Families with a small garden want one piece of play equipment that keeps several children aged 3 to 8 busy at once. They need a backyard swing set with two swings, a two-seat glider and a slide. It arrives boxed and is put together by two adults with hand tools. It stands on a lawn all year, in sun, rain and frost, and buyers hold it down with their own ground anchors.

We expect to sell 20,000 sets a year through garden and toy shops. The maker is a mid-sized outdoor-toy firm with metal, timber, finishing and packing shops. It buys in castings, plastics work of every kind, textiles, cordage and hardware.

| Need | Target or limit |
|---|---|
| Load | 45 kg (440 N) at each of five places and on a rung; 1.5 times that without yielding |
| Ground covered at rest | 3.6 × 2.6 m |
| Height | up to 2.1 m |
| Swings | 45° each way, clear of everything; seats 400 to 700 mm high |
| Glider | 25° each way, seats tilting 10° at most |
| Slide (ASTM F1148) | level top at least 250 mm long, run-out at least 152 mm |
| Ladder openings (ASTM F1148) | none between 89 and 229 mm |
| Glider to frame (ASTM F1148) | at least 405 mm |
| Hand grips | up to 35 mm across |
| Bolt ends | no more than one bolt diameter past the nut |
| Total mass | up to 55 kg |
| Longest packed piece | 1.7 m |
| Life outdoors | 5 years |
| Works cost | about €110 |

**Design reasoning**

**Five children on one lawn**

The beam's worst day is two riders on the glider and one on each swing, 1,760 N in all. A swing that falls from 45° pulls 1 + 2(1 − cos 45°) = 1.59 times the child's weight at the bottom, a little more than the 1.5 in the brief. I use 1.6 for the beam.

The ground limit settles the layout. A slide running on in line with the beam would make the set about 4.5 m long. Turned across the end of the frame, with its exit to the front, it gives about 3.29 × 2.31 m. The glider hangs nearest the slide and the swings take the rest of the beam.

For the frame I compare timber with steel tube. Four 2 m legs and a 2.5 m beam in 90 mm square timber weigh about 43 kg at 500 kg/m³. With some 21 kg of other pieces, that breaks the 55 kg limit. Tube of 50 × 1.8 weighs 2.14 kg/m, so 10.5 m of it for beam, sockets and legs comes to 22 kg. A 3 mm wall would add 14 kg and take the set to about 59 kg.

The legs spread 25° fore and aft and lean 6.5° outward. They put the beam's axis at 1,812 mm and the highest bolt end at 1,851 mm. Going up to 2.1 m would only lengthen the legs and the tipping lever.

**The beam and its joints**

A leg of 1,870 mm below its socket and a beam of 2,526 mm are both too long to pack. I split each leg into two tubes of 935 mm, and the beam into 1,098, 825 and 603 mm. Two beam sections would also fit the box and save a splice, so that is the first saving to look at.

Taken as a simple beam between the leg sockets, the beam sees about 522 N m near the left splice, or 835 N m with the 1.6. A separate 46 × 2.5 spigot, plug-welded into one tube, joins it to the next. The first U-bolt of each swing passes through the overlap, so the hanger also locks the splice. The spigot's section modulus at the U-bolt holes is 2,600 mm³. If it carried everything there, the stress would be 835,000 / 2,600 = 321 MPa. S355 holds that and S235 doesn't. A spigot with a 2 mm wall would reach 387 MPa, and a tube end reduced to 46 mm, with its wall still 1.8, 424 MPa, so the thicker spigot wins. The bare beam at the left swing's other U-bolt, with 491 N m on 2,418 mm³, reaches 325 MPa, and that counts the glider at 1.6 where 25° gives only 1.19.

The legs have an easier life and stay in S235. With the feet free to slide, the bending at the brace is 509 N × sin 25° × 575 mm = 124 N m, which is 39 MPa. A flat-ended tube ties each pair of legs.

Tipping needs a look too. Two children swinging to 60° in step pull sideways with (3 cos θ − 2 cos 60°) sin θ = 0.83 of their weight each, at θ = 40°. That is 730 N at 1.74 m, or 1,270 N m, against about 1,020 N m from their own weight and the frame's. The feet must be anchored, so every lower leg has a hole for it 50 mm from its end.

**Swings**

An 8 mm polypropylene rope would wear on steel, so each one is tied to a nylon eye that rolls on the bow of the U-bolt. The hitch grips by friction and lets a parent reset the height. I set the seat tops at 550 and 605 mm for a smaller and a bigger child. The seats are blow-moulded HDPE with 4 mm walls, their two skins welded together at two ribs.

**A glider that stays level**

A rigid glider on one pivot would tilt its seats by the full 25°. I use two poles and a pair of seat tubes as a four-bar linkage. The top pivots are 266 mm apart and the lower ones 337 mm, which gives about 5.5° of tilt at 25°. Equal spacing would give none, but it would need a wider yoke at the top, and the yoke is already busy.

One rider alone is the worst case. The near pole carries 440 × (450 + 168.5) / 337 = 808 N. The yoke is a 25 × 2 tube under the beam, and the lever from pivot to bolt is 87 mm. That gives 70 N m on 389 mm³ at the hole: 181 MPa, or 271 MPa at 1.5 times the load. So the yoke is S355. With the top pivots 337 mm apart it would reach about 380 MPa and fail.

A 5 mm steel strap welded over the beam holds the yoke with two bolts. Glass-filled nylon knuckles on the yoke's ends carry the poles. All four pivots turn in nylon bushes on plain bolt shanks. At the top, a standard M8×50 would put its thread in a bush, and an M8×60 would stick out 11 mm. I have a special bolt headed with 13 mm of thread. The lower pivots take a standard M8×100.

**Slide and ladder**

At 20,000 a year a blow-moulded chute pays for its mould. Rotational moulding has a cheaper mould but a much longer cycle, which tells against it at this volume. The chute hangs between two bent hoops of 25 × 1.5 tube, which are also the handholds, and its lower end stands on the ground. Two bolts through the brace steady the ladder sideways.

The rungs are 22 × 1.2 tube with pressed ends. A child in the middle gives 440 × 390 / 4 = 43 N m, 111 MPa, or 166 MPa in the test. The bars stand at 283 and 565 mm. Two lower rungs, at 190 and 387 mm, would be easier steps for a three-year-old, but they would leave openings of 185 and 165 mm, where a child's head can be caught. The single rung half-way clears 229 mm, with steps of about 300 mm.

**Making and building it**

Two stock sizes, 50 × 1.8 and 25 × 1.5, cover most of the tube. It is sawn or bent, drilled, welded where needed and powder-coated. Glider seats and footrests are injection-moulded PP. Ropes, washers, nuts and all bolts except the U-bolts and the special top pivot bolts are bought.

The buyer joins the beam and adds upper legs, lower legs and braces. Then the U-bolts go in, which locks the splices, and the swings are tied on. The glider goes on from the yoke down: knuckles, poles, footrests, seat tubes, seats. The ladder and chute follow and are bolted to the left brace. Last come tightening and anchoring. Hand tools are enough for the set's own fasteners: hex keys of 4 and 5 mm and two spanners each of 10 and 13 mm, as the 100 mm bolts have hexagon heads. Whether two adults manage it all is still to be shown by a trial build.

**Against the brief**

- Load: met by sums for the beam (305 MPa at 1.5 times), yoke, strap (316 MPa), seat tubes (151 MPa) and rungs. The plastic pieces and the ropes' hitches are to be tested.
- Ground and height: met, 3.29 × 2.31 m and 1.85 m.
- Swings: met. The seats hang at 550 and 605 mm and pass about 325 mm from the right leg and 475 mm from each other.
- Glider travel and tilt: met, about 5.5° at 25°.
- Slide: met, about 270 mm level at the top and 160 mm of run-out.
- Ladder openings: met, 565 / 2 − 22 leaves at least 260 mm.
- Glider to frame: met, about 424 mm from seat to leg. I gave the larger gap, about 510 mm, to the side where the left swing moves. The beam is 110 mm longer at the left than at the right, since equal ends would leave only 315 mm.
- Grips: met, 25 mm on poles and hoops.
- Bolt ends: met. The M8 seat pivots and the slide's two M6 bolts through the brace have a second washer under the nut, and stand out 6.2 mm of the 8 allowed and 4.0 mm of 6. With one washer they would stand out 7.8 and 5.6 mm, and a bolt at the long end of its tolerance would break the limit. These 100 mm bolts may be 1.75 mm over length, which now makes 7.95 and 5.7 mm.
- Mass: estimated at 45 kg, to be weighed.
- Longest piece: met, the chute at about 1.5 m corner to corner.
- Life: to be tested, above all the bushes, the ropes and the plastics in sunlight. Every swing also loads the beam afresh, and its fatigue at the U-bolt holes and welds must be worked out before release.
- Cost: not costed, so the €110 isn't shown; parts and labour have to be priced first. Shared tube sizes, S355 only in the beam, the pieces welded to it, the yoke and the braces, bought fasteners and the blown chute serve it.

One more weak spot: the braces are ties, not steps, but a 45 kg child may stand on them. In the rungs' 22 × 1.2 tube the plain one would reach 514 MPa at 1.5 times the child, and could bend and let the child fall. It is made of the yoke's 25 × 2 tube in S355, which takes that load at 1.5 × 440 × 1,205 / 4 / 770 = 258 MPa. Its drain hole, 120 mm from the middle, leaves 648 mm³, and a child standing there makes 1.5 × 440 × 483 × 723 / 1,205 / 648 = 295 MPa, which S355 still holds. The slide's brace is free for 752 mm behind its bolts, so the rungs' tube will do there, but in S355: 1.5 × 440 × 752 / 4 / 387 = 321 MPa, with no help from the bolts' grip. Its drain hole sits 30 mm from the bolts, because 120 mm behind the brace's middle it would raise that to 358 MPa. A trial must show that the ends of both press flat without cracking.

design.py (build123d, millimetres) builds the pieces and their assembly, and ends with product, the parts list, where each made piece names the folder of its shop programs. Its other words: bodies: what moves as one, the first standing still; joins: how the copies of a body hold; joints: a tree, each at 0 in the pose drawn; holds_by: the pair that keeps a setting, or hand, or load; stops: copies that meet at the end of a range; loops: pins that close a linkage; order: each copy with the way it comes from, and how far; show: about six seconds of the product at work; slack: loose by nature, but captive; carries: the load of its use; yearly: how many are made in a year; spec: the ratings, loads, sizes and flows of such a product. Part 1 of 2:

FILE: design.py
"""Garden swing set: two rope swings and a glider on a tubular A-frame, with a wave slide beside it."""
from collections import defaultdict
from math import atan2, cos, degrees, hypot, pi, radians, sin, tan

from build123d import *


BASE, HANGING = (Align.CENTER, Align.CENTER, Align.MIN), (Align.CENTER, Align.CENTER, Align.MAX)
X, Y, Z = Vector(1, 0, 0), Vector(0, 1, 0), Vector(0, 0, 1)
HOLE = {6: 6.6, 8: 9}  # clearance holes for M6 and M8
WASHER_T, CURVED_T = 1.6, 1.5
DRAFT = 1

# A-frames; distances along a leg count from the beam's axis
TUBE_D = 50
TUBE_WALL = 1.8
APEX_X, LEAN, SPREAD = {-1: -1285, 1: 1175}, 6.5, 25  # the left legs stand further out, clear of the glider's seats
SOCKET_START, SOCKET_END, LEG_L = 10, 130, 935
SPIGOT_D, SPIGOT_WALL, BEAM_LAP, LEG_LAP, LEG_BOLT = 46, 2, 110, 70, 35
BEAM_SPIGOT_WALL = 2.5
PLUG_D = 8  # holes for the two plug welds that fix each spigot
ANCHOR_UP = 50  # a hole over each foot takes the buyer's ground anchor, without which hard swinging lifts the legs
LEG_RISE = cos(radians(SPREAD)) * cos(radians(LEAN))
BEAM_Z = (SOCKET_END + 2 * LEG_L) * LEG_RISE + TUBE_D / 2 * (1 - LEG_RISE**2) ** 0.5
BEAM_END = {-1: -1318, 1: 1208}
CAP_T, CAP_RIBS, CAP_GRIP = 1.5, 6, 0.4  # a cap's ribs stand this much proud of the bore
BAR_D, BAR_WALL = 22, 1.2  # rungs and the slide's brace
BRACE_TUBES = {-1: (BAR_D, BAR_WALL), 1: (25, 2)}  # a child may stand on the plain brace, so it is of the yoke's tube
BRACE_AT, BRACE_FLAT, FLAT_EDGE = 1425, 40, 15
BRACE_SPAN = 2 * BRACE_AT * sin(radians(SPREAD))

# Swings: the middle of each seat; the ropes are tied at two heights
SWINGS = {"left swing": (-60, 535), "right swing": (765, 590)}
HANGER_SPAN, HANGER_ROD, HANGER_R, HANGER_DROP, HANGER_TOP, HANGER_THREAD = 420, 8, 20, 48, 39, 77
HANGER_X = [x + side * HANGER_SPAN / 2 for x, _ in SWINGS.values() for side in (-1, 1)]
SEAM_OFFSET = 50  # the first hanger of each swing also bolts a splice
BEAM_CUTS = [BEAM_END[-1], HANGER_X[0] + SEAM_OFFSET, HANGER_X[2] + SEAM_OFFSET, BEAM_END[1]]
EYE_R, EYE_BORE, EYE_PITCH, EYE_T, EYE_WAIST, EYE_RIM = 19, 18, 45, 12, 24, 3
EYE_Z = -HANGER_R + HANGER_ROD / 2 - EYE_BORE / 2
ROPE_D, ROPE_BEND, TAIL_END = 8, 6, (-32, 0, -235)
SLEEVE_D, SLEEVE_RIB_D, SLEEVE_L, SLEEVE_RIBS, SLEEVE_TIP = 12, 16, 48, 4, 3
SEAT_W, SEAT_T, SEAT_SIDE_R, SEAT_EDGE_R, SEAT_WALL, NECK_L = 150, 30, 800, 12, 4, 12
SEAT_FLAT, SEAT_BEND_R, EAR_X, EAR_Z = 122, 100, 160, 56
TACK_L, TACK_W, TACK_PITCH, TACK_T, TACK_R, TACK_TOP_R = 126, 42, 58, 4.8, 6, 1.5  # two ribs weld the skins together
SEAT_NECK_D = 13  # where the blow pin enters
SEAT_NECK = Plane((EAR_X + SEAT_T / 2 + 1, 0, EAR_Z), Y, X)
ROPE_HOLE, ROPE_HOLE_Y, LEDGE_Z = 12, 25, 47  # the ropes pass under a ledge in each end

# Glider
GLIDER_X, POLE_D, POLE_WALL, YOKE_WALL = -850, 25, 1.5, 2
STRAP_W, STRAP_T, STRAP_CROWN, STRAP_R, STRAP_Z, STRAP_END, STRAP_BOLT, STRAP_CORNER = 50, 5, 4, 7.5, -11, 60, 46, 8
SPACER_D, SPACER_WALL, SPACER_L = 14, 2, TUBE_D / 2 + STRAP_Z
YOKE_Z, YOKE_FLAT, YOKE_R, YOKE_ANGLE, YOKE_ARM = -(TUBE_D + POLE_D) / 2, 55, 50, 50, 38
KNUCKLE_WALL, KNUCKLE_DEPTH, KNUCKLE_THROAT, KNUCKLE_BOLT, CHEEK_R = 4, 28, 20, 14, 16.5
KNUCKLE_FILLET, YOKE_SHORT = 1.8, 1.2  # the yoke ends clear of the fillet in the socket's floor
POLE_TOP, POLE_SLANT, POLE_ANGLE, POLE_R, POLE_L, POLE_PIVOT = 14, 170, 12, 50, 1245, 975
BUSH_D, BUSH_BORE, BUSH_L, COLLAR_D, COLLAR_T, PLAY, BUSH_PLAY = 12, 8.3, 5, 16, 2, 0.4, 0.4
PIVOT_BOLTS = {"Bolt M8x50": (50, 13), "Bolt M8x100": (100, 22)}  # length and thread: the bushes turn on the plain shank
SOCKET_R = POLE_D / 2 + 0.3  # at the floor of a moulded socket for a coated tube
CHEEK_GAP = POLE_D + 2 * (COLLAR_T + PLAY)
RAIL_D, RAIL_WALL, RAIL_L, SADDLE_Y = POLE_D, POLE_WALL, 1110, 450  # the seat tubes
RAIL_X = (CHEEK_GAP + RAIL_D) / 2
SADDLE_PLAN = [(0, -175, 38), (122, 95, 45), (0, 135, 200), (-122, 95, 45)]  # x, y, corner radius
SADDLE_H, SADDLE_BOSS, SADDLE_RIBS, SHELL, RIB = 32, 10, (-40, 20, 45, 70, 95), 3, 2
HUB_D, HUB_DEPTH, HUB_BOLT, WING_X, WING_TIP_R, WING_RISE, WING_TIP_H = 33, 32, 16, 93, 10, 38, 16

# Slide
HOOP_D, HOOP_WALL, HOOP_SPAN, HOOP_R, HOOP_Y, HOOP_Z = 25, 1.5, 390, 175, -219, 550  # the opening between hoop and chute is under 89, so no child slips in
HOOP_LEAN = {-1: 5, 1: 18}  # front and rear leg
TOP_RUNG, RUNG_FLAT = 565, 32
RUNG_Z = (TOP_RUNG / 2, TOP_RUNG)  # one step half-way, so that no opening can catch a head, and a bar at the bed's entry
STAY_SHORT, STAY_BOLTS, STANDOFF_D, STANDOFF_L = 6, (-290, -150), 14, 3
BED = [(0, 595, 0), (-415, 595, 220), (-695, 330, 600), (-1000, 195, 1200), (-1220, 48, 150), (-1480, 48, 0)]  # y, z, radius
SIDE_VIEW = [(-38, 578, 25), (-73, 657, 20), (-220, 634, 400), (-428, 634, 220), (-716, 364, 470), (-1018, 229, 1000), (-1232, 87, 150), (-1410, 87, 45),
             (-1447, 36, 25), (-1415, 10, 20), (-1315, 10, 20), (-1290, 0, 25), (-1215, 0, 60), (-980, 158, 950), (-673, 293, 500), (-450, 506, 60), (-83, 506, 30)]
BED_T, BED_W, BED_COVE, SIDE_SLOPE, SKIRT_T = 24, 246, 35, 56, 34
CHUTE_EDGE_R = (14, 11, 8)  # outside, along the trough and underneath
SKIRT_OUT, SKIRT_IN = 0.8, 0.55  # what the draft takes off the skirt at its bolts
CHUTE_HALF = (HOOP_SPAN - HOOP_D) / 2 - WASHER_T + SKIRT_OUT
CHUTE_WALL, CHUTE_RIBS, CHUTE_RIB_L, CHUTE_RIB_W = 3.5, 12, 240, 30  # ribs in the under skin
CHUTE_RIB_H = 12.5  # the bed settles onto the ribs under a child; they are not welded to it
LINER_D, LINER_WALL, LINER_L = 10, 1.5, SKIRT_T - SKIRT_OUT - SKIRT_IN  # keeps a bolt from crushing the hollow skirt
CHUTE_SLOPE, CHUTE_NECK_D = 21, 20
CHUTE_NECK = Plane((0, -42, 588), X, Y.rotate(Axis.X, CHUTE_SLOPE))  # where the blow pin enters


def leg_frame(end, side):
    """At the apex: z runs down the leg, x out of the A-frame's plane."""
    lean, spread = radians(LEAN), radians(SPREAD)
    down = Vector(end * sin(lean), 0, -cos(lean)) * cos(spread) + Y * side * sin(spread)
    return Plane((APEX_X[end], 0, BEAM_Z), (end * cos(lean), 0, sin(lean)), down)


def brace_frame(end):
    """At the middle of a brace: x runs along it, z out of the A-frame's plane."""
    front, rear = (leg_frame(end, side).from_local_coords((TUBE_D / 2 + BRACE_TUBES[end][1], 0, BRACE_AT)) for side in (-1, 1))
    return Plane((front + rear) / 2, Y, leg_frame(end, 1).x_dir)


def hoop_leg(side, z=None):
    """On a hoop's leg at height z, or where its bend ends: z runs down the leg, x out of the hoop."""
    lean = radians(HOOP_LEAN[side])
    out, down = Vector(0, side * cos(lean), sin(lean)), Vector(0, side * sin(lean), -cos(lean))
    top = Vector(0, HOOP_Y, HOOP_Z) + out * HOOP_R
    return Plane(top if z is None else top + down * ((top.Z - z) / cos(lean)), out, down)


def hoop_foot(side):
    return hoop_leg(side, HOOP_D / 2 * sin(radians(HOOP_LEAN[side]))).origin


STAY_Z = brace_frame(-1).origin.Z
STAY_ENDS = [hoop_leg(side, STAY_Z).origin.Y - side * STAY_SHORT for side in (-1, 1)]
SLIDE_X = brace_frame(-1).origin.X - BAR_D / 2 - STANDOFF_L - HOOP_D / 2 - HOOP_SPAN / 2
YOKE_WAY = Vector(0, cos(radians(YOKE_ANGLE)), -sin(radians(YOKE_ANGLE)))
YOKE_TANGENT = YOKE_R * tan(radians(YOKE_ANGLE / 2))
YOKE_KNEE = Y * (YOKE_FLAT + YOKE_TANGENT)
YOKE_TIP = YOKE_KNEE + YOKE_WAY * (YOKE_TANGENT + YOKE_ARM)
YOKE_END = YOKE_TIP - YOKE_WAY * YOKE_SHORT
YOKE_LINE = [YOKE_END.rotate(Axis.Z, 180), -YOKE_KNEE, YOKE_KNEE, YOKE_END]
PIVOT = YOKE_TIP + YOKE_WAY * (KNUCKLE_WALL + KNUCKLE_THROAT)
POLE_WAY = Vector(0, sin(radians(POLE_ANGLE)), -cos(radians(POLE_ANGLE)))
POLE_KNEE = POLE_WAY * POLE_SLANT
POLE_LINE = [POLE_WAY * -POLE_TOP, POLE_KNEE, Vector(0, POLE_KNEE.Y, -POLE_L)]
RAIL_PIVOT = PIVOT.Y + POLE_KNEE.Y

# Cross holes of the tubes: a point on the axis, the way through, the diameter
BEAM_HOLES = [[(Z * (x + dx - a), X, HOLE[8]) for x in HANGER_X if a < x < b for dx in (-HANGER_R, HANGER_R)] for a, b in zip(BEAM_CUTS, BEAM_CUTS[1:])]
BEAM_HOLES[1:] = [[(Z * BEAM_LAP / 2, Y, PLUG_D), *holes] for holes in BEAM_HOLES[1:]]
LEG_PLUG = (Z * LEG_LAP / 2, X, PLUG_D)
BEAM_SPIGOT_HOLES = [(Z * (BEAM_LAP - SEAM_OFFSET + dx), X, HOLE[8]) for dx in (-HANGER_R, HANGER_R)]
SOCKET_HOLES = [(Z * (SOCKET_END - LEG_BOLT), X, HOLE[8])]
LEG_SPIGOT_HOLES = [(Z * (LEG_LAP - LEG_BOLT), X, HOLE[8])]
UPPER_LEG_HOLES = [LEG_PLUG, (Z * (LEG_L - LEG_BOLT), X, HOLE[8])]
LOWER_LEG_HOLES = [LEG_PLUG, (Z * (BRACE_AT - SOCKET_END - LEG_L), X, HOLE[8]), (Z * (LEG_L - ANCHOR_UP), X, HOLE[8])]
VENT = (X * -120, Y, 3)  # drains a tube whose ends are pressed shut; in the slide's brace it sits beside the bolts, where the bending is low
BRACE_HOLES = [(X * side * BRACE_SPAN / 2, Z, HOLE[8]) for side in (-1, 1)] + [VENT]
SLIDE_BRACE_HOLES = BRACE_HOLES + [(X * y, brace_frame(-1).to_local_coords(brace_frame(-1).origin - X), HOLE[6]) for y in STAY_BOLTS]
RUNG_HOLES = [(X * side * HOOP_SPAN / 2, Z, HOLE[6]) for side in (-1, 1)] + [VENT]
HOOP_HOLES = [(hoop_leg(1, z).origin, hoop_leg(1).x_dir, HOLE[6]) for z in RUNG_Z]
STAY_HOLES = [(Y * y, X, HOLE[6]) for y in STAY_BOLTS]
YOKE_HOLES = [hole for turn in (0, 180) for hole in (((Y * STRAP_BOLT).rotate(Axis.Z, turn), Z, HOLE[8]), ((YOKE_TIP - YOKE_WAY * KNUCKLE_BOLT).rotate(Axis.Z, turn), X, HOLE[6]))]
POLE_HOLES = [(Vector(), X, BUSH_D), (Vector(0, POLE_KNEE.Y, -POLE_PIVOT), X, BUSH_D), (Vector(0, POLE_KNEE.Y, HUB_BOLT - POLE_L), Y, HOLE[6])]
RAIL_HOLES = [hole for side in (-1, 1) for hole in ((Y * side * RAIL_PIVOT, X, HOLE[8]), (Y * side * SADDLE_Y, Z, HOLE[6]))]


def drills(holes, length):
    return [Plane(at, z_dir=way) * Solid.make_cylinder(d / 2, length, Plane.XY.offset(-length / 2)) for at, way, d in holes]


def rounded(corners):
    """A closed outline through (x, y, radius)."""
    with BuildSketch() as sketch:
        with BuildLine():
            FilletPolyline([c[:2] for c in corners], radius=[c[2] for c in corners], close=True)
        make_face()
    return sketch.sketch


def tube(d, wall, points, holes=(), radius=0):
    """A tube or rod through the points, bent to the radius at each corner, with cross holes."""
    points = [Vector(p) for p in points]
    with BuildPart() as part:
        with BuildLine():
            FilletPolyline(points, radius=radius) if radius else Line(*points)
        with BuildSketch(Plane(points[0], z_dir=points[1] - points[0])):
            Circle(d / 2)
            if wall:
                Circle(d / 2 - wall, mode=Mode.SUBTRACT)
        sweep()
        if holes:
            add(drills(holes, d + 4), mode=Mode.SUBTRACT)
    return part.part


def flat_ended(span, flat, holes, d=BAR_D, wall=BAR_WALL):
    """A tube along x with both ends pressed shut."""
    half, width = span / 2 + FLAT_EDGE, pi * (d - wall) / 2 + wall
    shut, round_again = Plane.YZ.offset(half - flat), Plane.YZ.offset(half - flat - 1.2 * d)
    with BuildPart() as part:
        for inset, mode in ((0, Mode.ADD), (wall, Mode.SUBTRACT)):
            with BuildSketch(round_again) as bore:
                Circle(d / 2 - inset)
            with BuildSketch(shut) as slit:
                SlotOverall(width - 2 * inset, max(2 * (wall - inset), 0.1))
            loft(mode=mode)
            extrude(bore.sketch, -round_again.origin.X, mode=mode)
            if not inset:
                extrude(slit.sketch, flat)
        mirror(about=Plane.YZ)
        add(drills(holes, d + 4), mode=Mode.SUBTRACT)
    return part.part


def cap(d, wall, depth):
    """A flanged plug whose slit skirt springs its ribs against the tube's bore; drawn free."""
    r, crest = d / 2 - wall - CAP_GRIP, d / 2 - wall + CAP_GRIP
    with BuildPart() as rib:
        for z, out, width in ((0, crest + 0.05, 1.2), (3 - depth, crest - 0.05, 0.9), (-depth, r - 0.1, 0.8)):
            with BuildSketch(Plane.XY.offset(z)), Locations((out, 0)):
                Rectangle(out - r + 1, width, align=(Align.MAX, Align.CENTER))
        loft(ruled=True)
    with BuildSketch(Plane.YZ) as wedge:
        Polygon((-0.8, 0), (-1, -depth), (1, -depth), (0.8, 0), align=None)
    slit = extrude(wedge.sketch, d / 2, X)
    with BuildPart() as part:
        with BuildSketch(Plane.XZ):
            Polygon((0, 0), (r - CAP_T, 0), (r - CAP_T + 0.15, -depth), (r - 0.15, -depth), (r, 0), (d / 2, 0), (d / 2 - 0.1, CAP_T), (0, CAP_T), align=None)
        revolve()
        fillet(part.edges().group_by(Axis.Z)[-1], 1)
        with PolarLocations(0, CAP_RIBS):
            add(rib.part)
        with PolarLocations(0, CAP_RIBS, 180 / CAP_RIBS):
            add(slit, mode=Mode.SUBTRACT)
    return part.part


# Frame

def make_beam(section):
    return tube(TUBE_D, TUBE_WALL, [(0, 0, 0), (0, 0, BEAM_CUTS[section + 1] - BEAM_CUTS[section])], BEAM_HOLES[section])


def make_beam_spigot():
    return tube(SPIGOT_D, BEAM_SPIGOT_WALL, [(0, 0, 0), (0, 0, 2 * BEAM_LAP)], BEAM_SPIGOT_HOLES)


def make_beam_cap():
    return cap(TUBE_D, TUBE_WALL, 12)


def socket_notches(side):
    """Socket A (side 1) is notched to the beam, socket B to the beam and to socket A."""
    own = leg_frame(1, side)
    ways = [X] if side > 0 else [X, leg_frame(1, 1).z_dir]
    return [(Vector(), own.to_local_coords(own.origin + way), TUBE_D) for way in ways]


def make_socket(side):
    with BuildPart() as part:
        add(tube(TUBE_D, TUBE_WALL, [Z * SOCKET_START, Z * SOCKET_END], SOCKET_HOLES))
        add(drills(socket_notches(side), 4 * TUBE_D), mode=Mode.SUBTRACT)
    return part.part


def make_upper_leg():
    return tube(TUBE_D, TUBE_WALL, [(0, 0, 0), (0, 0, LEG_L)], UPPER_LEG_HOLES)


def make_lower_leg():
    return tube(TUBE_D, TUBE_WALL, [(0, 0, 0), (0, 0, LEG_L)], LOWER_LEG_HOLES)


def make_leg_spigot():
    return tube(SPIGOT_D, SPIGOT_WALL, [(0, 0, 0), (0, 0, 2 * LEG_LAP)], LEG_SPIGOT_HOLES)


def make_brace():
    return flat_ended(BRACE_SPAN, BRACE_FLAT, BRACE_HOLES, *BRACE_TUBES[1])


def make_slide_brace():
    return flat_ended(BRACE_SPAN, BRACE_FLAT, SLIDE_BRACE_HOLES)


# Swings

def make_hanger():
    """A U-bolt, M8 at both ends, about the centre of its bow."""
    top = HANGER_DROP + HANGER_TOP
    with BuildPart() as part:
        with BuildLine(Plane.XZ):
            Line((-HANGER_R, top), (-HANGER_R, 0))
            ThreePointArc((-HANGER_R, 0), (0, -HANGER_R), (HANGER_R, 0))
            Line((HANGER_R, 0), (HANGER_R, top))
        with BuildSketch(Plane((-HANGER_R, 0, top))):
            Circle(HANGER_ROD / 2)
        sweep()
    return part.part


def make_rope_eye():
    """A figure of eight in the xy plane, with crowned bores; the hanger's bore is at the origin."""
    bores = [(0, 0), (0, -EYE_PITCH)]
    with BuildSketch(Plane.XZ) as crown:
        with BuildLine():
            arc = ThreePointArc((EYE_BORE / 2 + 1.6, -EYE_T / 2), (EYE_BORE / 2, 0), (EYE_BORE / 2 + 1.6, EYE_T / 2))
            Polyline(arc @ 1, (0, EYE_T / 2), (0, -EYE_T / 2), arc @ 0)
        make_face()
    bore = revolve(crown.sketch)
    with BuildPart() as part:
        with BuildSketch() as outline:
            with Locations(bores):
                Circle(EYE_R)
            with Locations((0, -EYE_PITCH / 2)):
                Rectangle(EYE_WAIST, EYE_PITCH)
            fillet(outline.vertices().filter_by(lambda v: abs(abs(v.X) - EYE_WAIST / 2) < 0.01), 8)
        extrude(amount=EYE_T / 2, taper=2 * DRAFT)
        with BuildSketch(Plane.XY.offset(EYE_T / 2)):
            add(offset(outline.sketch, -EYE_RIM, mode=Mode.PRIVATE))
        extrude(amount=(EYE_RIM - EYE_T) / 2, taper=2 * DRAFT, mode=Mode.SUBTRACT)
        with BuildSketch(), Locations(bores):
            Circle(EYE_BORE / 2 + EYE_RIM + 1)
        extrude(amount=EYE_T / 2, taper=2 * DRAFT)
        mirror(about=Plane.XY)
        with Locations(bores):
            add(bore, mode=Mode.SUBTRACT)
    return part.part


def rope_hang(seat_z):
    """A rope's length from the hanger's bow to under the seat, and how far it leans in."""
    down, inward = BEAM_Z - HANGER_DROP - (seat_z + LEDGE_Z - ROPE_D / 2), HANGER_SPAN / 2 - EAR_X
    return hypot(down, inward), degrees(atan2(inward, down))


def rope_points(seat_z):
    """From the tail: a becket bend on the eye, whose loaded part nips the tail; then down, under the seat and up into a knot."""
    low, r = -rope_hang(seat_z)[0], ROPE_D / 2
    side, waist, bore = EYE_T / 2 + r, EYE_Z - EYE_PITCH / 2, EYE_Z - EYE_PITCH - EYE_BORE / 2 + r
    wrap, coil = EYE_WAIST / 2 + r + 0.5, ROPE_D + 0.6
    nip = -side - ROPE_D - 0.1
    hitch = [TAIL_END, (-side - 6, -wrap - 6, bore - 12), (-side, -wrap - 2, bore + 10), (-side, wrap, waist - 2), (side, wrap, waist),
             (side, -wrap, waist), (nip, -wrap, waist + 2), (nip, 0, bore + 14), (nip, 0, bore), (side, 0, bore)]
    loop = [(0, 0, low + 58), (0, -ROPE_HOLE_Y, low + 30), (0, -ROPE_HOLE_Y, low), (0, ROPE_HOLE_Y, low), (0, ROPE_HOLE_Y, low + 30)]
    knot = [(x * coil, y * coil, low + 66 + 2.3 * i) for i, (x, y) in enumerate([(-1, 1), (-1, -1), (1, -1), (1, 1)] * 3)][:-1]
    return [Vector(p) for p in hitch + loop + knot]


def make_rope(seat_z):
    return tube(ROPE_D, 0, rope_points(seat_z), radius=ROPE_BEND)


def make_rope_sleeve():
    """Moulded over the rope's end, which reaches down to z = 0."""
    pitch, r = SLEEVE_L / SLEEVE_RIBS, SLEEVE_D / 2
    ribs = [(x, (i + f) * pitch - SLEEVE_TIP) for i in range(SLEEVE_RIBS) for x, f in ((r, 0.3), (SLEEVE_RIB_D / 2, 0.55), (SLEEVE_RIB_D / 2, 0.75), (r, 1))]
    with BuildPart() as part:
        with BuildSketch(Plane.XZ):
            Polygon((0, 0), (0, -SLEEVE_TIP), (r - 2, -SLEEVE_TIP), *ribs, (ROPE_D / 2, SLEEVE_L - SLEEVE_TIP), (ROPE_D / 2, 0), align=None)
        revolve()
    return part.part


def groove(length, width, depth, grow, top_r=5, taper=27):
    """A groove that rises from z = 0 in the underside of a blown piece; grow gives the inside of its wall."""
    more = 2 * (grow / cos(radians(taper)) + 5 * tan(radians(taper)))
    with BuildPart() as part:
        with BuildSketch(Plane.XY.offset(-5)):
            SlotOverall(length + more, width + more)
        extrude(amount=5 + depth + grow, taper=taper)
        fillet(part.edges().group_by(Axis.Z)[-1], top_r + grow)
    return part.part


SEAT_LINE = [(-EAR_X, EAR_Z), (-SEAT_FLAT, 0), (SEAT_FLAT, 0), (EAR_X, EAR_Z)]

def seat_body(inset=0):
    rib = groove(TACK_L, TACK_W, SEAT_T - TACK_T, inset, TACK_TOP_R)
    ledge = groove(2 * ROPE_HOLE_Y + 70, 80, LEDGE_Z, inset, taper=15)
    with BuildPart() as part:
        with BuildSketch(Plane.XZ):
            with BuildLine():
                FilletPolyline(SEAT_LINE, radius=SEAT_BEND_R)
                offset(amount=SEAT_T / 2 - inset)
            make_face()
        extrude(amount=SEAT_W, both=True)
        for side in (-1, 1):
            with Locations((0, side * (SEAT_SIDE_R - SEAT_W / 2), 0)):
                Cylinder(SEAT_SIDE_R - inset, 4 * EAR_Z, rotation=(0, 0, 90 * side), mode=Mode.INTERSECT)
        sides = part.faces().filter_by(lambda f: abs(f.normal_at().Y) > 0.9)
        fillet([e for f in sides for e in f.edges()], SEAT_EDGE_R - inset)
        with Locations((0, 0, -SEAT_T / 2)), GridLocations(0, TACK_PITCH, 1, 2):
            add(rib, mode=Mode.SUBTRACT)
        mouths, *welds = part.edges(Select.NEW).group_by(Axis.Z)
        fillet(mouths, TACK_R - inset)
        if inset:
            fillet(welds[0], TACK_TOP_R / 2)
        with GridLocations(2 * (EAR_X + 16), 0, 2, 1):
            add(ledge, rotation=(0, 0, 90), mode=Mode.SUBTRACT)
        fillet(part.edges(Select.NEW), TACK_R - inset)
        with Locations(SEAT_NECK):
            Cylinder(SEAT_NECK_D / 2 - inset, NECK_L, rotation=(0, 0, 45), align=HANGING)
        if inset:
            fillet(part.edges(Select.NEW), inset)
    return part.part


SEAT_HOLES = [(Vector(x * EAR_X, y * ROPE_HOLE_Y, EAR_Z), Z, ROPE_HOLE) for x in (-1, 1) for y in (-1, 1)]


def make_swing_seat():
    outside, inside = seat_body(), seat_body(SEAT_WALL)
    with BuildPart() as part:
        add(outside)
        add(inside, mode=Mode.SUBTRACT)
        add(drills(SEAT_HOLES, SEAT_T + 4), mode=Mode.SUBTRACT)
    return part.part


# Glider

def make_glider_strap():
    """About the beam's axis."""
    top, side, foot, crown = (TUBE_D + STRAP_T) / 2, (TUBE_D + STRAP_T) / 2, STRAP_Z + STRAP_T / 2, (TUBE_D - STRAP_CROWN) / 2
    with BuildPart() as part:
        with BuildSketch(Plane.YZ):
            for shift, mode in ((STRAP_T / 2, Mode.ADD), (-STRAP_T / 2, Mode.SUBTRACT)):
                half = [(STRAP_END, STRAP_Z - 1, 0), (STRAP_END, foot + shift, 0), (side + shift, foot + shift, STRAP_R + STRAP_T / 2 - shift), (side + shift, top + shift, crown + STRAP_T / 2 + shift)]
                add(rounded(half + [(-y, z, r) for y, z, r in half[::-1]]), mode=mode)
        extrude(amount=STRAP_W / 2, both=True)
        fillet(part.edges().filter_by(Axis.Z).filter_by(lambda e: abs(e.center().Y) > STRAP_END - 1), STRAP_CORNER)
        with GridLocations(0, 2 * STRAP_BOLT, 1, 2):
            Cylinder(HOLE[8] / 2, TUBE_D, mode=Mode.SUBTRACT)
    return part.part


def make_spacer():
    return tube(SPACER_D, SPACER_WALL, [(0, 0, 0), (0, 0, SPACER_L)])


def make_yoke():
    return tube(POLE_D, YOKE_WALL, YOKE_LINE, YOKE_HOLES, YOKE_R)


def make_knuckle():
    """A clevis about the pole's pivot, with its socket toward -z."""
    floor, wide = -KNUCKLE_THROAT - KNUCKLE_WALL, CHEEK_GAP + 2 * KNUCKLE_WALL
    with BuildPart() as part:
        with BuildSketch(Plane.XY.offset(floor)):
            RectangleRounded(wide + 0.3, 2 * CHEEK_R, 2)
        extrude(amount=CHEEK_R - floor, taper=DRAFT / 2)
        with BuildSketch(Plane.YZ):
            Circle(CHEEK_R - 1)
            Polygon((-CHEEK_R - 1, floor), (CHEEK_R + 1, floor), (CHEEK_R - 1, 0), (1 - CHEEK_R, 0), align=None)
        extrude(amount=wide, both=True, mode=Mode.INTERSECT)
        with BuildSketch(Plane.XZ):
            Polygon((-CHEEK_GAP / 2 + 0.2, -KNUCKLE_THROAT), (CHEEK_GAP / 2 - 0.2, -KNUCKLE_THROAT), (CHEEK_GAP / 2 + 0.2, KNUCKLE_THROAT), (-CHEEK_GAP / 2 - 0.2, KNUCKLE_THROAT), align=None)
        extrude(amount=wide, both=True, mode=Mode.SUBTRACT)
        fillet(part.edges().filter_by(Axis.Y).filter_by_position(Axis.Z, -KNUCKLE_THROAT - 0.1, 0.1 - KNUCKLE_THROAT), KNUCKLE_FILLET)
        with Locations(Plane(Z * floor, X, -Z)):
            Cone(CHEEK_R - 0.1, CHEEK_R - 0.4, KNUCKLE_DEPTH, align=BASE)
            Cone(SOCKET_R, SOCKET_R + 0.25, KNUCKLE_DEPTH, align=BASE, mode=Mode.SUBTRACT)
        fillet(part.edges().filter_by(GeomType.CIRCLE).filter_by(lambda e: abs(e.radius - SOCKET_R) < 0.01), KNUCKLE_FILLET)
        add(drills(KNUCKLE_HOLES, 2 * wide), mode=Mode.SUBTRACT)
    return part.part


KNUCKLE_HOLES = [(Vector(), X, BUSH_BORE), (-Z * (KNUCKLE_THROAT + KNUCKLE_WALL + KNUCKLE_BOLT), X, HOLE[6])]


def make_pole():
    """About its top pivot; it slants outward, toward +y, and then hangs plumb."""
    return tube(POLE_D, POLE_WALL, POLE_LINE, POLE_HOLES, POLE_R)


def make_tube_cap():
    return cap(POLE_D, POLE_WALL, 7)


def make_bearing():
    """A bush whose collar is saddled on the pole, which runs along x under z = 0."""
    with BuildPart() as part:
        with Locations(Plane(Z * COLLAR_T, X, -Z)):
            Cone(COLLAR_D / 2, COLLAR_D / 2 - 0.1, COLLAR_T + 4, align=BASE)
        with Locations((0, 0, -POLE_D / 2)):
            Cylinder(POLE_D / 2, POLE_D, rotation=(0, 90, 0), mode=Mode.SUBTRACT)
        with Locations((0, 0, -BUSH_L)):
            Cylinder((BUSH_D - BUSH_PLAY) / 2, BUSH_L + COLLAR_T, align=BASE)
            Cone(BUSH_BORE / 2 + 0.1, BUSH_BORE / 2, BUSH_L + COLLAR_T, align=BASE, mode=Mode.SUBTRACT)
    return part.part


def make_seat_tube():
    return tube(RAIL_D, RAIL_WALL, [Y * -RAIL_L / 2, Y * RAIL_L / 2], RAIL_HOLES)


def saddle_body(inset=0):
    with BuildPart() as part:
        with BuildSketch(Plane.XY.offset(-SADDLE_H)):
            add(rounded(SADDLE_PLAN))
            offset(amount=-inset)
        extrude(amount=SADDLE_H - inset, taper=4 * DRAFT)
        fillet(part.edges().group_by(Axis.Z)[-1], 8 - inset)
    return part.part


def make_glider_seat():
    """A shell with its top at z = 0, its bolts on the x axis and its nose toward -y."""
    outside, inside, under = saddle_body(), saddle_body(SHELL), Plane(-Z * SHELL, X, -Z)
    with BuildPart() as room:
        add(inside)
        for y in SADDLE_RIBS:
            with BuildSketch(under), Locations((0, -y)):
                Rectangle(2 * SADDLE_Y, RIB)
            extrude(amount=SADDLE_H / 2, taper=DRAFT, mode=Mode.SUBTRACT)
        with Locations(under), GridLocations(2 * RAIL_X, 0, 2, 1):
            Cone(6, 5.8, SADDLE_BOSS - SHELL, align=BASE, mode=Mode.SUBTRACT)
    with BuildPart() as part:
        add(outside)
        add(room.part, mode=Mode.SUBTRACT)
        with BuildSketch(Plane.XZ.offset(SADDLE_Y - RAIL_L / 2)), Locations([(side * RAIL_X, -SADDLE_BOSS - RAIL_D / 2) for side in (-1, 1)]):
            Circle(RAIL_D / 2)
            Polygon((-RAIL_D / 2, 0), (-RAIL_D / 2 - 1, -RAIL_D), (RAIL_D / 2 + 1, -RAIL_D), (RAIL_D / 2, 0), align=None)
        extrude(amount=SADDLE_Y, mode=Mode.SUBTRACT)
        with GridLocations(2 * RAIL_X, 0, 2, 1):
            Hole(HOLE[6] / 2)
    return part.part


HUB_HOLES = [(Z * HUB_BOLT, Y, HOLE[6])]
WING_EDGE = [(-WING_X, WING_RISE), (-HUB_D / 2, -SHELL), (HUB_D / 2, -SHELL), (WING_X, WING_RISE)]


def wing_body(inset=0):
    """Both wings of a footrest; an inset one is the room under them."""
    root, tip = HUB_DEPTH - 8 - inset, WING_RISE + WING_TIP_H - inset
    with BuildPart() as part:
        with BuildSketch(Plane.XY.offset(-SHELL)):
            add(rounded([(0, -HUB_D / 2 + 2, 0), (WING_X, -WING_TIP_R - 1, WING_TIP_R), (WING_X, WING_TIP_R + 1, WING_TIP_R), (0, HUB_D / 2 - 2, 0)]))
            offset(amount=-inset)
        extrude(amount=tip + 2 * SHELL, taper=DRAFT)
        with BuildSketch(Plane.XZ):
            Polygon((0, -SHELL), *WING_EDGE[2:], (WING_X, tip), (0, root), align=None)
        extrude(amount=HUB_D, both=True, mode=Mode.INTERSECT)
        top = part.faces().sort_by(lambda f: f.normal_at().Z)[-1]
        fillet(top.edges().sort_by(Axis.X)[1:], 5 - inset)
        mirror(about=Plane.YZ)
    return part.part


def wing_room():
    return wing_body(SHELL) - Pos(0, 0, -SHELL) * Cone(HUB_D / 2 - 1, HUB_D / 2, 2 * HUB_DEPTH, align=BASE)


def make_footrest():
    """About the pole's end, which it takes in its hub."""
    room = wing_room()
    with BuildPart() as part:
        add(wing_body())
        with Locations((0, 0, -SHELL)):
            Cone(HUB_D / 2, HUB_D / 2 - 0.4, HUB_DEPTH + SHELL, align=BASE)
        add(room, mode=Mode.SUBTRACT)
        Cone(SOCKET_R, SOCKET_R + 0.3, HUB_DEPTH, align=BASE, mode=Mode.SUBTRACT)
        add(drills([*HUB_HOLES, (Vector(), Z, 4)], 2 * HUB_D), mode=Mode.SUBTRACT)  # the floor drains
    return part.part


# Slide

def make_hoop():
    front, rear = hoop_leg(-1), hoop_leg(1)
    with BuildPart() as part:
        with BuildLine():
            Line(hoop_foot(-1), front.origin)
            TangentArc(front.origin, rear.origin, tangent=-front.z_dir)
            Line(rear.origin, hoop_foot(1))
        with BuildSketch(Plane(hoop_foot(-1), X, -front.z_dir)):
            Circle(HOOP_D / 2)
            Circle(HOOP_D / 2 - HOOP_WALL, mode=Mode.SUBTRACT)
        sweep()
        add(drills(HOOP_HOLES, HOOP_D + 4), mode=Mode.SUBTRACT)
    return part.part


STAY_NOTCHES = [(hoop_leg(side, STAY_Z).origin - Z * STAY_Z, hoop_leg(side).z_dir, HOOP_D) for side in (-1, 1)]


def make_stay():
    with BuildPart() as part:
        add(tube(HOOP_D, HOOP_WALL, [Y * y for y in STAY_ENDS], STAY_HOLES))
        add(drills(STAY_NOTCHES, 2 * HOOP_D), mode=Mode.SUBTRACT)
    return part.part


def make_rung():
    return flat_ended(HOOP_SPAN, RUNG_FLAT, RUNG_HOLES)


def make_standoff():
    """Saddled between the brace and the stay, which both run along x."""
    with BuildPart() as part:
        with BuildSketch():
            Circle(STANDOFF_D / 2)
        extrude(amount=STANDOFF_L + 2, both=True, taper=DRAFT)
        for side, d in ((1, BAR_D), (-1, HOOP_D)):
            with Locations((0, 0, side * (STANDOFF_L + d) / 2)):
                Cylinder(d / 2, d, rotation=(0, 90, 0), mode=Mode.SUBTRACT)
        Hole(HOLE[6] / 2)
    return part.part


def bed_line():
    with BuildLine(Plane.YZ) as line:
        FilletPolyline([p[:2] for p in BED], radius=[p[2] for p in BED[1:-1]])
    return line.wire()


def chute_half(inset=0):
    """Half an H section swept down the bed's line and trimmed to the side view, with its edges rounded."""
    tall = 100
    lean, wide = tall * tan(radians(DRAFT)), CHUTE_HALF - SKIRT_T
    section = rounded([(-BED_T, 0, 0), (BED_W / 2, 0, BED_COVE), (BED_W / 2 + 80 / tan(radians(SIDE_SLOPE)), 80, 0), (CHUTE_HALF - lean, tall - BED_T / 2, 0), (CHUTE_HALF, -BED_T / 2, 300),
                       (CHUTE_HALF - lean, -BED_T / 2 - tall, 0), (wide + lean, -BED_T - tall, 0), (wide, -BED_T, 6), (-BED_T, -BED_T, 0)])
    path, trim, rib = bed_line(), rounded(SIDE_VIEW), groove(CHUTE_RIB_L, CHUTE_RIB_W, CHUTE_RIB_H, inset)
    stations = [(i + 1) / (CHUTE_RIBS + 1) for i in range(CHUTE_RIBS)]
    with BuildPart() as part:
        with BuildSketch(Plane(path @ 0, X, -Y)):
            add(section)
            offset(amount=-inset)
        sweep(path=path)
        with BuildSketch(Plane.YZ):
            add(trim)
            offset(amount=-inset)
        extrude(amount=HOOP_SPAN, mode=Mode.INTERSECT)
        sharp = part.edges(Select.NEW).filter_by(lambda e: e.center().X > 1)
        for rim, r in zip(sorted(Wire.combine(sharp), key=lambda w: -w.bounding_box().max.X), CHUTE_EDGE_R):
            fillet(rim.edges(), r - inset)
        with Locations([Plane(path @ t, X, (path % t).cross(X)).offset(-BED_T) for t in stations]):
            add(rib, mode=Mode.SUBTRACT)
        fillet(part.edges(Select.NEW).filter_by(lambda e: e.center().X > 1), CHUTE_EDGE_R[2] - inset)
        with BuildSketch(CHUTE_NECK):
            Circle(CHUTE_NECK_D / 2 - inset)
            split(bisect_by=Plane.YZ)
        extrude(amount=-NECK_L)
        if inset:
            fillet(part.edges(Select.NEW).filter_by(lambda e: e.center().X > 0.1), inset + 0.3)
    return part.part


CHUTE_HOLES = [(Vector(side * (CHUTE_HALF - SKIRT_T / 2), y, STAY_Z), X * side, LINER_D + 0.2) for side in (-1, 1) for y in STAY_BOLTS]


def make_chute():
    with BuildPart() as part:
        add(chute_half())
        add(chute_half(CHUTE_WALL), mode=Mode.SUBTRACT)
        add(drills(CHUTE_HOLES, SKIRT_T + 4), mode=Mode.SUBTRACT)
        mirror(about=Plane.YZ)
    return part.part


def make_skirt_liner():
    return tube(LINER_D, LINER_WALL, [(0, 0, 0), (0, 0, LINER_L)])


# Standard parts: head, socket, socket depth, nut across flats, heights of the nuts
THREADS = {6: (10.5, 4, 2, 10, {"lock": 7, "plain": 5.2}), 8: (14, 5, 2.6, 13, {"lock": 9.2, "plain": 6.8, "thin": 4})}


def make_bolt(m, length):
    head, socket, depth = THREADS[m][:3]
    with BuildPart() as part:
        with BuildSketch(Plane.XZ):
            with BuildLine():
                edge = Polyline((0.35 * m + 0.5, 0.55 * m), (0, 0.55 * m), (0, -length), (m / 2 - 0.6, -length), (m / 2, 0.6 - length), (m / 2, 0), (head / 2, 0), (head / 2, 0.08 * m))
                RadiusArc((head / 2, 0.08 * m), (0.35 * m + 0.5, 0.55 * m), -0.8 * m)
            make_face()
        revolve()
        with BuildSketch(Plane.XY.offset(0.55 * m)):
            RegularPolygon(socket / 2, 6, major_radius=False)
        extrude(amount=-depth, mode=Mode.SUBTRACT)
    return part.part


def make_hex_bolt(m, length):
    with BuildPart() as part:
        with BuildSketch():
            RegularPolygon(THREADS[m][3] / 2, 6, major_radius=False)
        extrude(amount=2 * m / 3)
        Cylinder(m / 2, length, align=HANGING)
    return part.part


def make_nut(m, kind):
    flats, heights = THREADS[m][3:]
    hexagon = min(heights[kind], heights["plain"])
    with BuildPart() as part:
        with BuildSketch():
            RegularPolygon(flats / 2, 6, major_radius=False)
        extrude(amount=hexagon)
        if kind == "lock":
            with Locations((0, 0, hexagon)):
                Cone(0.47 * flats, 0.4 * flats, heights[kind] - hexagon, align=BASE)
        Cylinder(m / 2, 1.2 * m, align=BASE, mode=Mode.SUBTRACT)
    return part.part


def make_washer(m):
    return tube(2 * m, m / 2 - 0.2, [(0, 0, 0), (0, 0, WASHER_T)])


def make_curved_washer():
    """It lies on a frame tube that runs along x under z = 0."""
    with BuildPart() as part:
        with BuildSketch(Plane.YZ), Locations((0, -TUBE_D / 2)):
            Circle(TUBE_D / 2 + CURVED_T)
            Circle(TUBE_D / 2, mode=Mode.SUBTRACT)
        extrude(amount=10, both=True)
        Cylinder(9, 10, mode=Mode.INTERSECT)
        Hole(4.2)
    return part.part


# Places of the copies, in the order of assembly
places, bodies, order, joins = defaultdict(list), defaultdict(list, frame=[]), [], []


def put(piece, at, way=Z, travel=30, body="frame", steps=order, **how):
    """Notes a copy's place and its step of assembly, and gives its name."""
    places[piece].append(Location(at) if isinstance(at, Plane) else at)
    copy = f"{piece}-{len(places[piece])}"
    bodies[body].append(copy)
    steps.append({"put": [copy], **(how or {"from": list(way), "travel": travel})})
    return copy


def put_group(name, steps, way, travel):
    order.extend([{"group": name, "steps": steps}, {"put": ["@" + name], "from": list(way), "travel": travel}])


def turned(plane):
    return Plane(plane.origin, plane.x_dir, -plane.z_dir)


def bolt_up(at, grip, size, near, far, nut, body="frame", washers=1):
    """A bolt through grip mm of work under the plane, with a washer or none at its head, and a lock nut on one washer or more.

    The nuts are only snugged on hollow tube and plastic, and at the pivots they are set to leave the play.
    """
    back, thick = turned(at).offset(grip), {None: 0, "Curved washer": CURVED_T}
    if near:
        put(near, at, at.z_dir, body=body)
    put(f"Bolt M{size[0]}x{size[1]}", at.offset(thick.get(near, WASHER_T)), at.z_dir, size[1] + 5, body)
    for _ in range(washers):
        put(far, back, back.z_dir, 15, body)
        back = back.offset(thick.get(far, WASHER_T))
    put(nut, back, back.z_dir, 15, body)


def build_frame():
    for section, name in enumerate(("Left beam", "Middle beam", "Right beam")):
        steps, start = [], Plane((BEAM_CUTS[section], 0, BEAM_Z), Z, X)
        beam, end = put(name, start, steps=steps), section - 1
        if section:
            joins.append([put("Beam spigot", start.offset(-BEAM_LAP), -X, BEAM_LAP + 10, steps=steps), beam, "weld"])  # MIG plug welds
        else:
            joins.append([put("Glider strap", Pos(GLIDER_X, 0, BEAM_Z), Z, TUBE_D, steps=steps), beam, "weld"])
        if end:
            pair = [put(socket, leg_frame(end, side), leg_frame(end, side).z_dir, 60, steps=steps) for socket, side in (("Socket A", end), ("Socket B", -end))]
            joins.extend([[pair[0], beam, "weld"], [pair[1], beam, "weld"], [*pair, "weld"]])
        put_group(name.lower(), steps, X, BEAM_LAP + 10)
        if end:
            joins.append([put("Beam cap", Plane((BEAM_END[end], 0, BEAM_Z), Z, X * end), X * end), beam, "press"])
    for end in (-1, 1):
        for side in (-1, 1):
            leg = leg_frame(end, side)
            for name, top, outward in (("Upper leg", SOCKET_END, -1), ("Lower leg", SOCKET_END + LEG_L, 1)):
                steps = []
                joins.append([put(name, leg.offset(top), steps=steps), put("Leg spigot", leg.offset(top - LEG_LAP), -leg.z_dir, LEG_LAP + 10, steps=steps), "weld"])
                put_group(f"{name.lower()} {len(places[name])}", steps, leg.z_dir, LEG_LAP + 10)
                bolt_up(Plane(leg.offset(top - LEG_BOLT).origin, leg.z_dir, leg.x_dir * outward).offset(TUBE_D / 2), TUBE_D, (8, 65), "Curved washer", "Curved washer", "Lock nut M8")
        put("Brace" if end > 0 else "Slide brace", brace_frame(end), brace_frame(end).z_dir)
        for side in (-1, 1):
            leg, grip = leg_frame(end, side), TUBE_D + 2 * BRACE_TUBES[end][1]
            bolt_up(Plane(leg.offset(BRACE_AT).origin, leg.z_dir, leg.x_dir).offset(grip - TUBE_D / 2), grip, (8, 70), "Washer M8", "Curved washer", "Lock nut M8")

def build_swing(body, rope):
    seat_x, seat_z = SWINGS[body]
    hangs = []
    for side in (-1, 1):
        steps, x = [], seat_x + side * HANGER_SPAN / 2
        bow, shanks = Pos(x, 0, BEAM_Z - HANGER_DROP), [Plane((x + dx, 0, BEAM_Z)) for dx in (-HANGER_R, HANGER_R)]
        hang, hanger = bow * Rot(0, side * rope_hang(seat_z)[1], 0), put("Hanger", bow, steps=steps)
        hangs.append((hang, put("Rope eye", hang * Location(Plane.YZ.shift_origin((0, 0, EYE_Z))), body=body, steps=steps, along=hanger)))
        for shank in shanks:
            nut = turned(shank).offset(TUBE_D / 2 + CURVED_T)
            put("Jam nut M8", nut.offset(THREADS[8][4]["plain"]), Z, HANGER_THREAD, steps=steps)
            put("Nut M8", nut, Z, HANGER_THREAD, steps=steps)
            put("Curved washer", turned(shank).offset(TUBE_D / 2), Z, HANGER_THREAD, steps=steps)
        put_group(hanger.lower(), steps, -Z, HANGER_THREAD)
        for shank in shanks:
            put("Curved washer", shank.offset(TUBE_D / 2))
            put("Lock nut M8", shank.offset(TUBE_D / 2 + CURVED_T))
    put("Swing seat", Pos(seat_x, 0, seat_z), -Y, SEAT_W, body)  # captive in the tied loops of its two ropes
    end, bend = rope_points(seat_z)[:2]
    for hang, eye in hangs:
        tied = put(rope, hang, body=body, in_place="tied")
        sleeve = put("Rope sleeve", hang * Location(Plane(end, z_dir=bend - end)), (end - bend).normalized(), SLEEVE_L + 5, body)
        joins.extend([[tied, eye, "linked"], [sleeve, tied, "overmould"]])


def on_glider(point, side=1):
    """A point of the yoke's rear half, or of its front half, in the product."""
    return Vector(GLIDER_X, side * point.Y, BEAM_Z + YOKE_Z + point.Z)


POLES = {-1: "front pole", 1: "rear pole"}
LOWER_PIVOT = Vector(0, RAIL_PIVOT, PIVOT.Z - POLE_PIVOT)


def build_glider():
    put("Yoke", Pos(on_glider(Vector())), -Z)
    for side in POLES:
        on_top = Plane(on_glider(Vector(0, STRAP_BOLT, POLE_D / 2), side))
        put("Spacer", on_top, X)
        bolt_up(turned(on_top).offset(POLE_D), POLE_D + SPACER_L + STRAP_T, (8, 60), "Washer M8", "Washer M8", "Lock nut M8")
    for side, body in POLES.items():
        pivot, arm = on_glider(PIVOT, side), Vector(0, side * YOKE_WAY.Y, YOKE_WAY.Z)
        put("Knuckle", Plane(pivot, X, arm), arm, KNUCKLE_DEPTH + 5)
        bolt_up(Plane(on_glider(YOKE_TIP - YOKE_WAY * KNUCKLE_BOLT, side), Y, X).offset(HUB_D / 2), HUB_D, (6, 45), None, "Washer M6", "Lock nut M6")
        steps, hang, axis = [], Plane(pivot, X * side), Vector(0, side * POLE_WAY.Y, POLE_WAY.Z)
        pole = put("Pole", hang, body=body, steps=steps)
        joins.append([put("Tube cap", Plane(pivot - axis * POLE_TOP, X, -axis), -axis, 15, body, steps), pole, "press"])
        for way in (X, -X):
            put("Bearing", Plane(pivot, axis, way).offset(POLE_D / 2), way, 15, body, steps)
            put("Bearing", Plane(on_glider(LOWER_PIVOT, side), Z, way).offset(POLE_D / 2), way, 15, body, steps)
        put_group(body, steps, -Z, 2 * CHEEK_R + 5)
        wide = CHEEK_GAP + 2 * KNUCKLE_WALL
        bolt_up(Plane(pivot, Y, X).offset(wide / 2), wide, (8, 50), None, "Washer M8", "Lock nut M8")
        foot = hang.from_local_coords((0, POLE_KNEE.Y, -POLE_L))
        put("Footrest", Pos(foot), -Z, HUB_DEPTH + 5, body)
        bolt_up(Plane(foot + Z * HUB_BOLT, X, Y * side).offset(HUB_D / 2), HUB_D, (6, 45), None, "Washer M6", "Lock nut M6", body)
    middle, wide = on_glider(Z * LOWER_PIVOT.Z), 2 * RAIL_X + RAIL_D
    for way in (X, -X):
        rail = put("Seat tube", Pos(middle + way * RAIL_X), way, body="glider seats")
        for end in (Y, -Y):
            joins.append([put("Tube cap", Plane(middle + way * RAIL_X + end * RAIL_L / 2, X, end), end, 15, "glider seats"), rail, "press"])
    for side in POLES:
        bolt_up(Plane(on_glider(LOWER_PIVOT, side), Y, X).offset(wide / 2), wide, (8, 100), "Washer M8", "Washer M8", "Lock nut M8", "glider seats", washers=2)
        top = middle + Vector(0, side * SADDLE_Y, RAIL_D / 2 + SADDLE_BOSS)
        put("Glider seat", Plane(top, X * side), Z, SADDLE_H + 5, "glider seats")
        for way in (X, -X):
            bolt_up(Plane(top + way * RAIL_X), SADDLE_BOSS + RAIL_D, (6, 50), "Washer M6", "Washer M6", "Lock nut M6", "glider seats")


def build_slide():
    sides = {side: X * (SLIDE_X + side * HOOP_SPAN / 2) for side in (1, -1)}
    for y in STAY_BOLTS:
        put("Stand-off", Plane(sides[1] + Vector((HOOP_D + STANDOFF_L) / 2, y, STAY_Z), Y, X), -X)
    for at in sides.values():
        steps = []
        joins.append([put("Hoop", Pos(at), steps=steps), put("Stay", Pos(at + Z * STAY_Z), -Z, 250, steps=steps), "weld"])
        put_group(f"hoop {len(places['Hoop'])}", steps, -X, 50)
    for z in RUNG_Z:
        leg, grip = hoop_leg(1, z), HOOP_D + 2 * BAR_WALL
        put("Rung", Plane(leg.origin + X * SLIDE_X, X, leg.x_dir).offset(HOOP_D / 2 + BAR_WALL), leg.x_dir)
        for at in sides.values():
            bolt_up(Plane(leg.origin + at, X, leg.x_dir).offset(grip - HOOP_D / 2), grip, (6, 40), None, "Washer M6", "Lock nut M6")
    put("Chute", Pos(SLIDE_X, 0, 0), -Y, 500)
    for side, at in sides.items():
        for y in STAY_BOLTS:
            stay = Plane(at + Vector(0, y, STAY_Z), Y, X * side)
            put("Washer M6", turned(stay).offset(HOOP_D / 2), -Z)
            put("Skirt liner", turned(stay).offset(HOOP_D / 2 + WASHER_T), -stay.z_dir, LINER_L + 5)
            head = HOOP_D / 2 + (STANDOFF_L + BAR_D if side > 0 else 0)
            bolt_up(stay.offset(head), head + HOOP_D / 2 + WASHER_T + LINER_L, (6, 100 if side > 0 else 70), "Washer M6" if side > 0 else None, "Washer M6", "Lock nut M6", washers=2 if side > 0 else 1)


def copies(piece, shape):
    return [place * shape for place in places[piece]]


build_frame()
build_swing("left swing", "Long rope")
build_swing("right swing", "Short rope")
build_glider()
build_slide()

if __name__ == "__main__":
    assembly = Compound(children=[
        *copies("Left beam", make_beam(0)),  # Left beam
        *copies("Middle beam", make_beam(1)),  # Middle beam
        *copies("Right beam", make_beam(2)),  # Right beam
        *copies("Beam spigot", make_beam_spigot()),  # Beam spigot
        *copies("Beam cap", make_beam_cap()),  # Beam cap
        *copies("Socket A", make_socket(1)),  # Socket A
        *copies("Socket B", make_socket(-1)),  # Socket B
        *copies("Upper leg", make_upper_leg()),  # Upper leg
        *copies("Lower leg", make_lower_leg()),  # Lower leg
        *copies("Leg spigot", make_leg_spigot()),  # Leg spigot
        *copies("Brace", make_brace()),  # Brace
        *copies("Slide brace", make_slide_brace()),  # Slide brace
        *copies("Hanger", make_hanger()),  # Hanger
        *copies("Rope eye", make_rope_eye()),  # Rope eye
        *copies("Long rope", make_rope(SWINGS["left swing"][1])),  # Long rope
        *copies("Short rope", make_rope(SWINGS["right swing"][1])),  # Short rope
        *copies("Rope sleeve", make_rope_sleeve()),  # Rope sleeve
        *copies("Swing seat", make_swing_seat()),  # Swing seat
        *copies("Glider strap", make_glider_strap()),  # Glider strap
        *copies("Spacer", make_spacer()),  # Spacer
        *copies("Yoke", make_yoke()),  # Yoke
        *copies("Knuckle", make_knuckle()),  # Knuckle
        *copies("Pole", make_pole()),  # Pole
        *copies("Tube cap", make_tube_cap()),  # Tube cap
        *copies("Bearing", make_bearing()),  # Bearing
        *copies("Seat tube", make_seat_tube()),  # Seat tube
        *copies("Glider seat", make_glider_seat()),  # Glider seat
        *copies("Footrest", make_footrest()),  # Footrest
        *copies("Hoop", make_hoop()),  # Hoop
        *copies("Stay", make_stay()),  # Stay
        *copies("Rung", make_rung()),  # Rung
        *copies("Stand-off", make_standoff()),  # Stand-off
        *copies("Chute", make_chute()),  # Chute
        *copies("Skirt liner", make_skirt_liner()),  # Skirt liner
        *copies("Bolt M8x50", make_bolt(8, 50)),  # Bolt M8x50
        *copies("Bolt M8x60", make_bolt(8, 60)),  # Bolt M8x60
        *copies("Bolt M8x65", make_bolt(8, 65)),  # Bolt M8x65
        *copies("Bolt M8x70", make_bolt(8, 70)),  # Bolt M8x70
        *copies("Bolt M8x100", make_hex_bolt(8, 100)),  # Bolt M8x100
        *copies("Bolt M6x40", make_bolt(6, 40)),  # Bolt M6x40
        *copies("Bolt M6x45", make_bolt(6, 45)),  # Bolt M6x45
        *copies("Bolt M6x50", make_bolt(6, 50)),  # Bolt M6x50
        *copies("Bolt M6x70", make_bolt(6, 70)),  # Bolt M6x70
        *copies("Bolt M6x100", make_hex_bolt(6, 100)),  # Bolt M6x100
        *copies("Nut M8", make_nut(8, "plain")),  # Nut M8
        *copies("Jam nut M8", make_nut(8, "thin")),  # Jam nut M8
        *copies("Lock nut M8", make_nut(8, "lock")),  # Lock nut M8
        *copies("Lock nut M6", make_nut(6, "lock")),  # Lock nut M6
        *copies("Washer M8", make_washer(8)),  # Washer M8
        *copies("Washer M6", make_washer(6)),  # Washer M6
        *copies("Curved washer", make_curved_washer()),  # Curved washer
    ])

BLUE, GREEN, TEAL, SILVER = "#1a4da3 paint", "#62cc68 paint", "#14708f paint", "#c4c6d0 paint"
MADE = {
    ("structural steel S355", BLUE): ["Left beam", "Middle beam", "Right beam", "Beam spigot", "Socket A", "Socket B", "Glider strap"],
    ("mild steel S235", BLUE): ["Spacer", "Hoop", "Stay", "Rung"],
    ("mild steel S235", GREEN): ["Upper leg", "Lower leg", "Leg spigot"],
    ("structural steel S355", GREEN): ["Brace", "Slide brace"],
    ("structural steel S355", TEAL): ["Yoke"],
    ("mild steel S235", SILVER): ["Pole", "Seat tube"],
    ("mild steel S235", "zinc steel"): ["Hanger", "Skirt liner"],
    ("cold-heading steel C10C", "zinc steel"): ["Bolt M8x50"],
    ("HDPE", "#62d96b plastic"): ["Chute", "Swing seat"],
    ("HDPE", "#1a4da3 plastic"): ["Beam cap"],
    ("HDPE", "black plastic"): ["Tube cap"],
    ("PP", "#3a50b8 plastic"): ["Glider seat", "Footrest"],
    ("PP", "#26357f plastic"): ["Rope sleeve"],
    ("PA6", "#26357f plastic"): ["Rope eye"],
    ("PA6", "black plastic"): ["Bearing", "Stand-off"],
    ("PA6-GF30", "black plastic"): ["Knuckle"],
}
CHILD = 440  # newtons, 45 kg a place
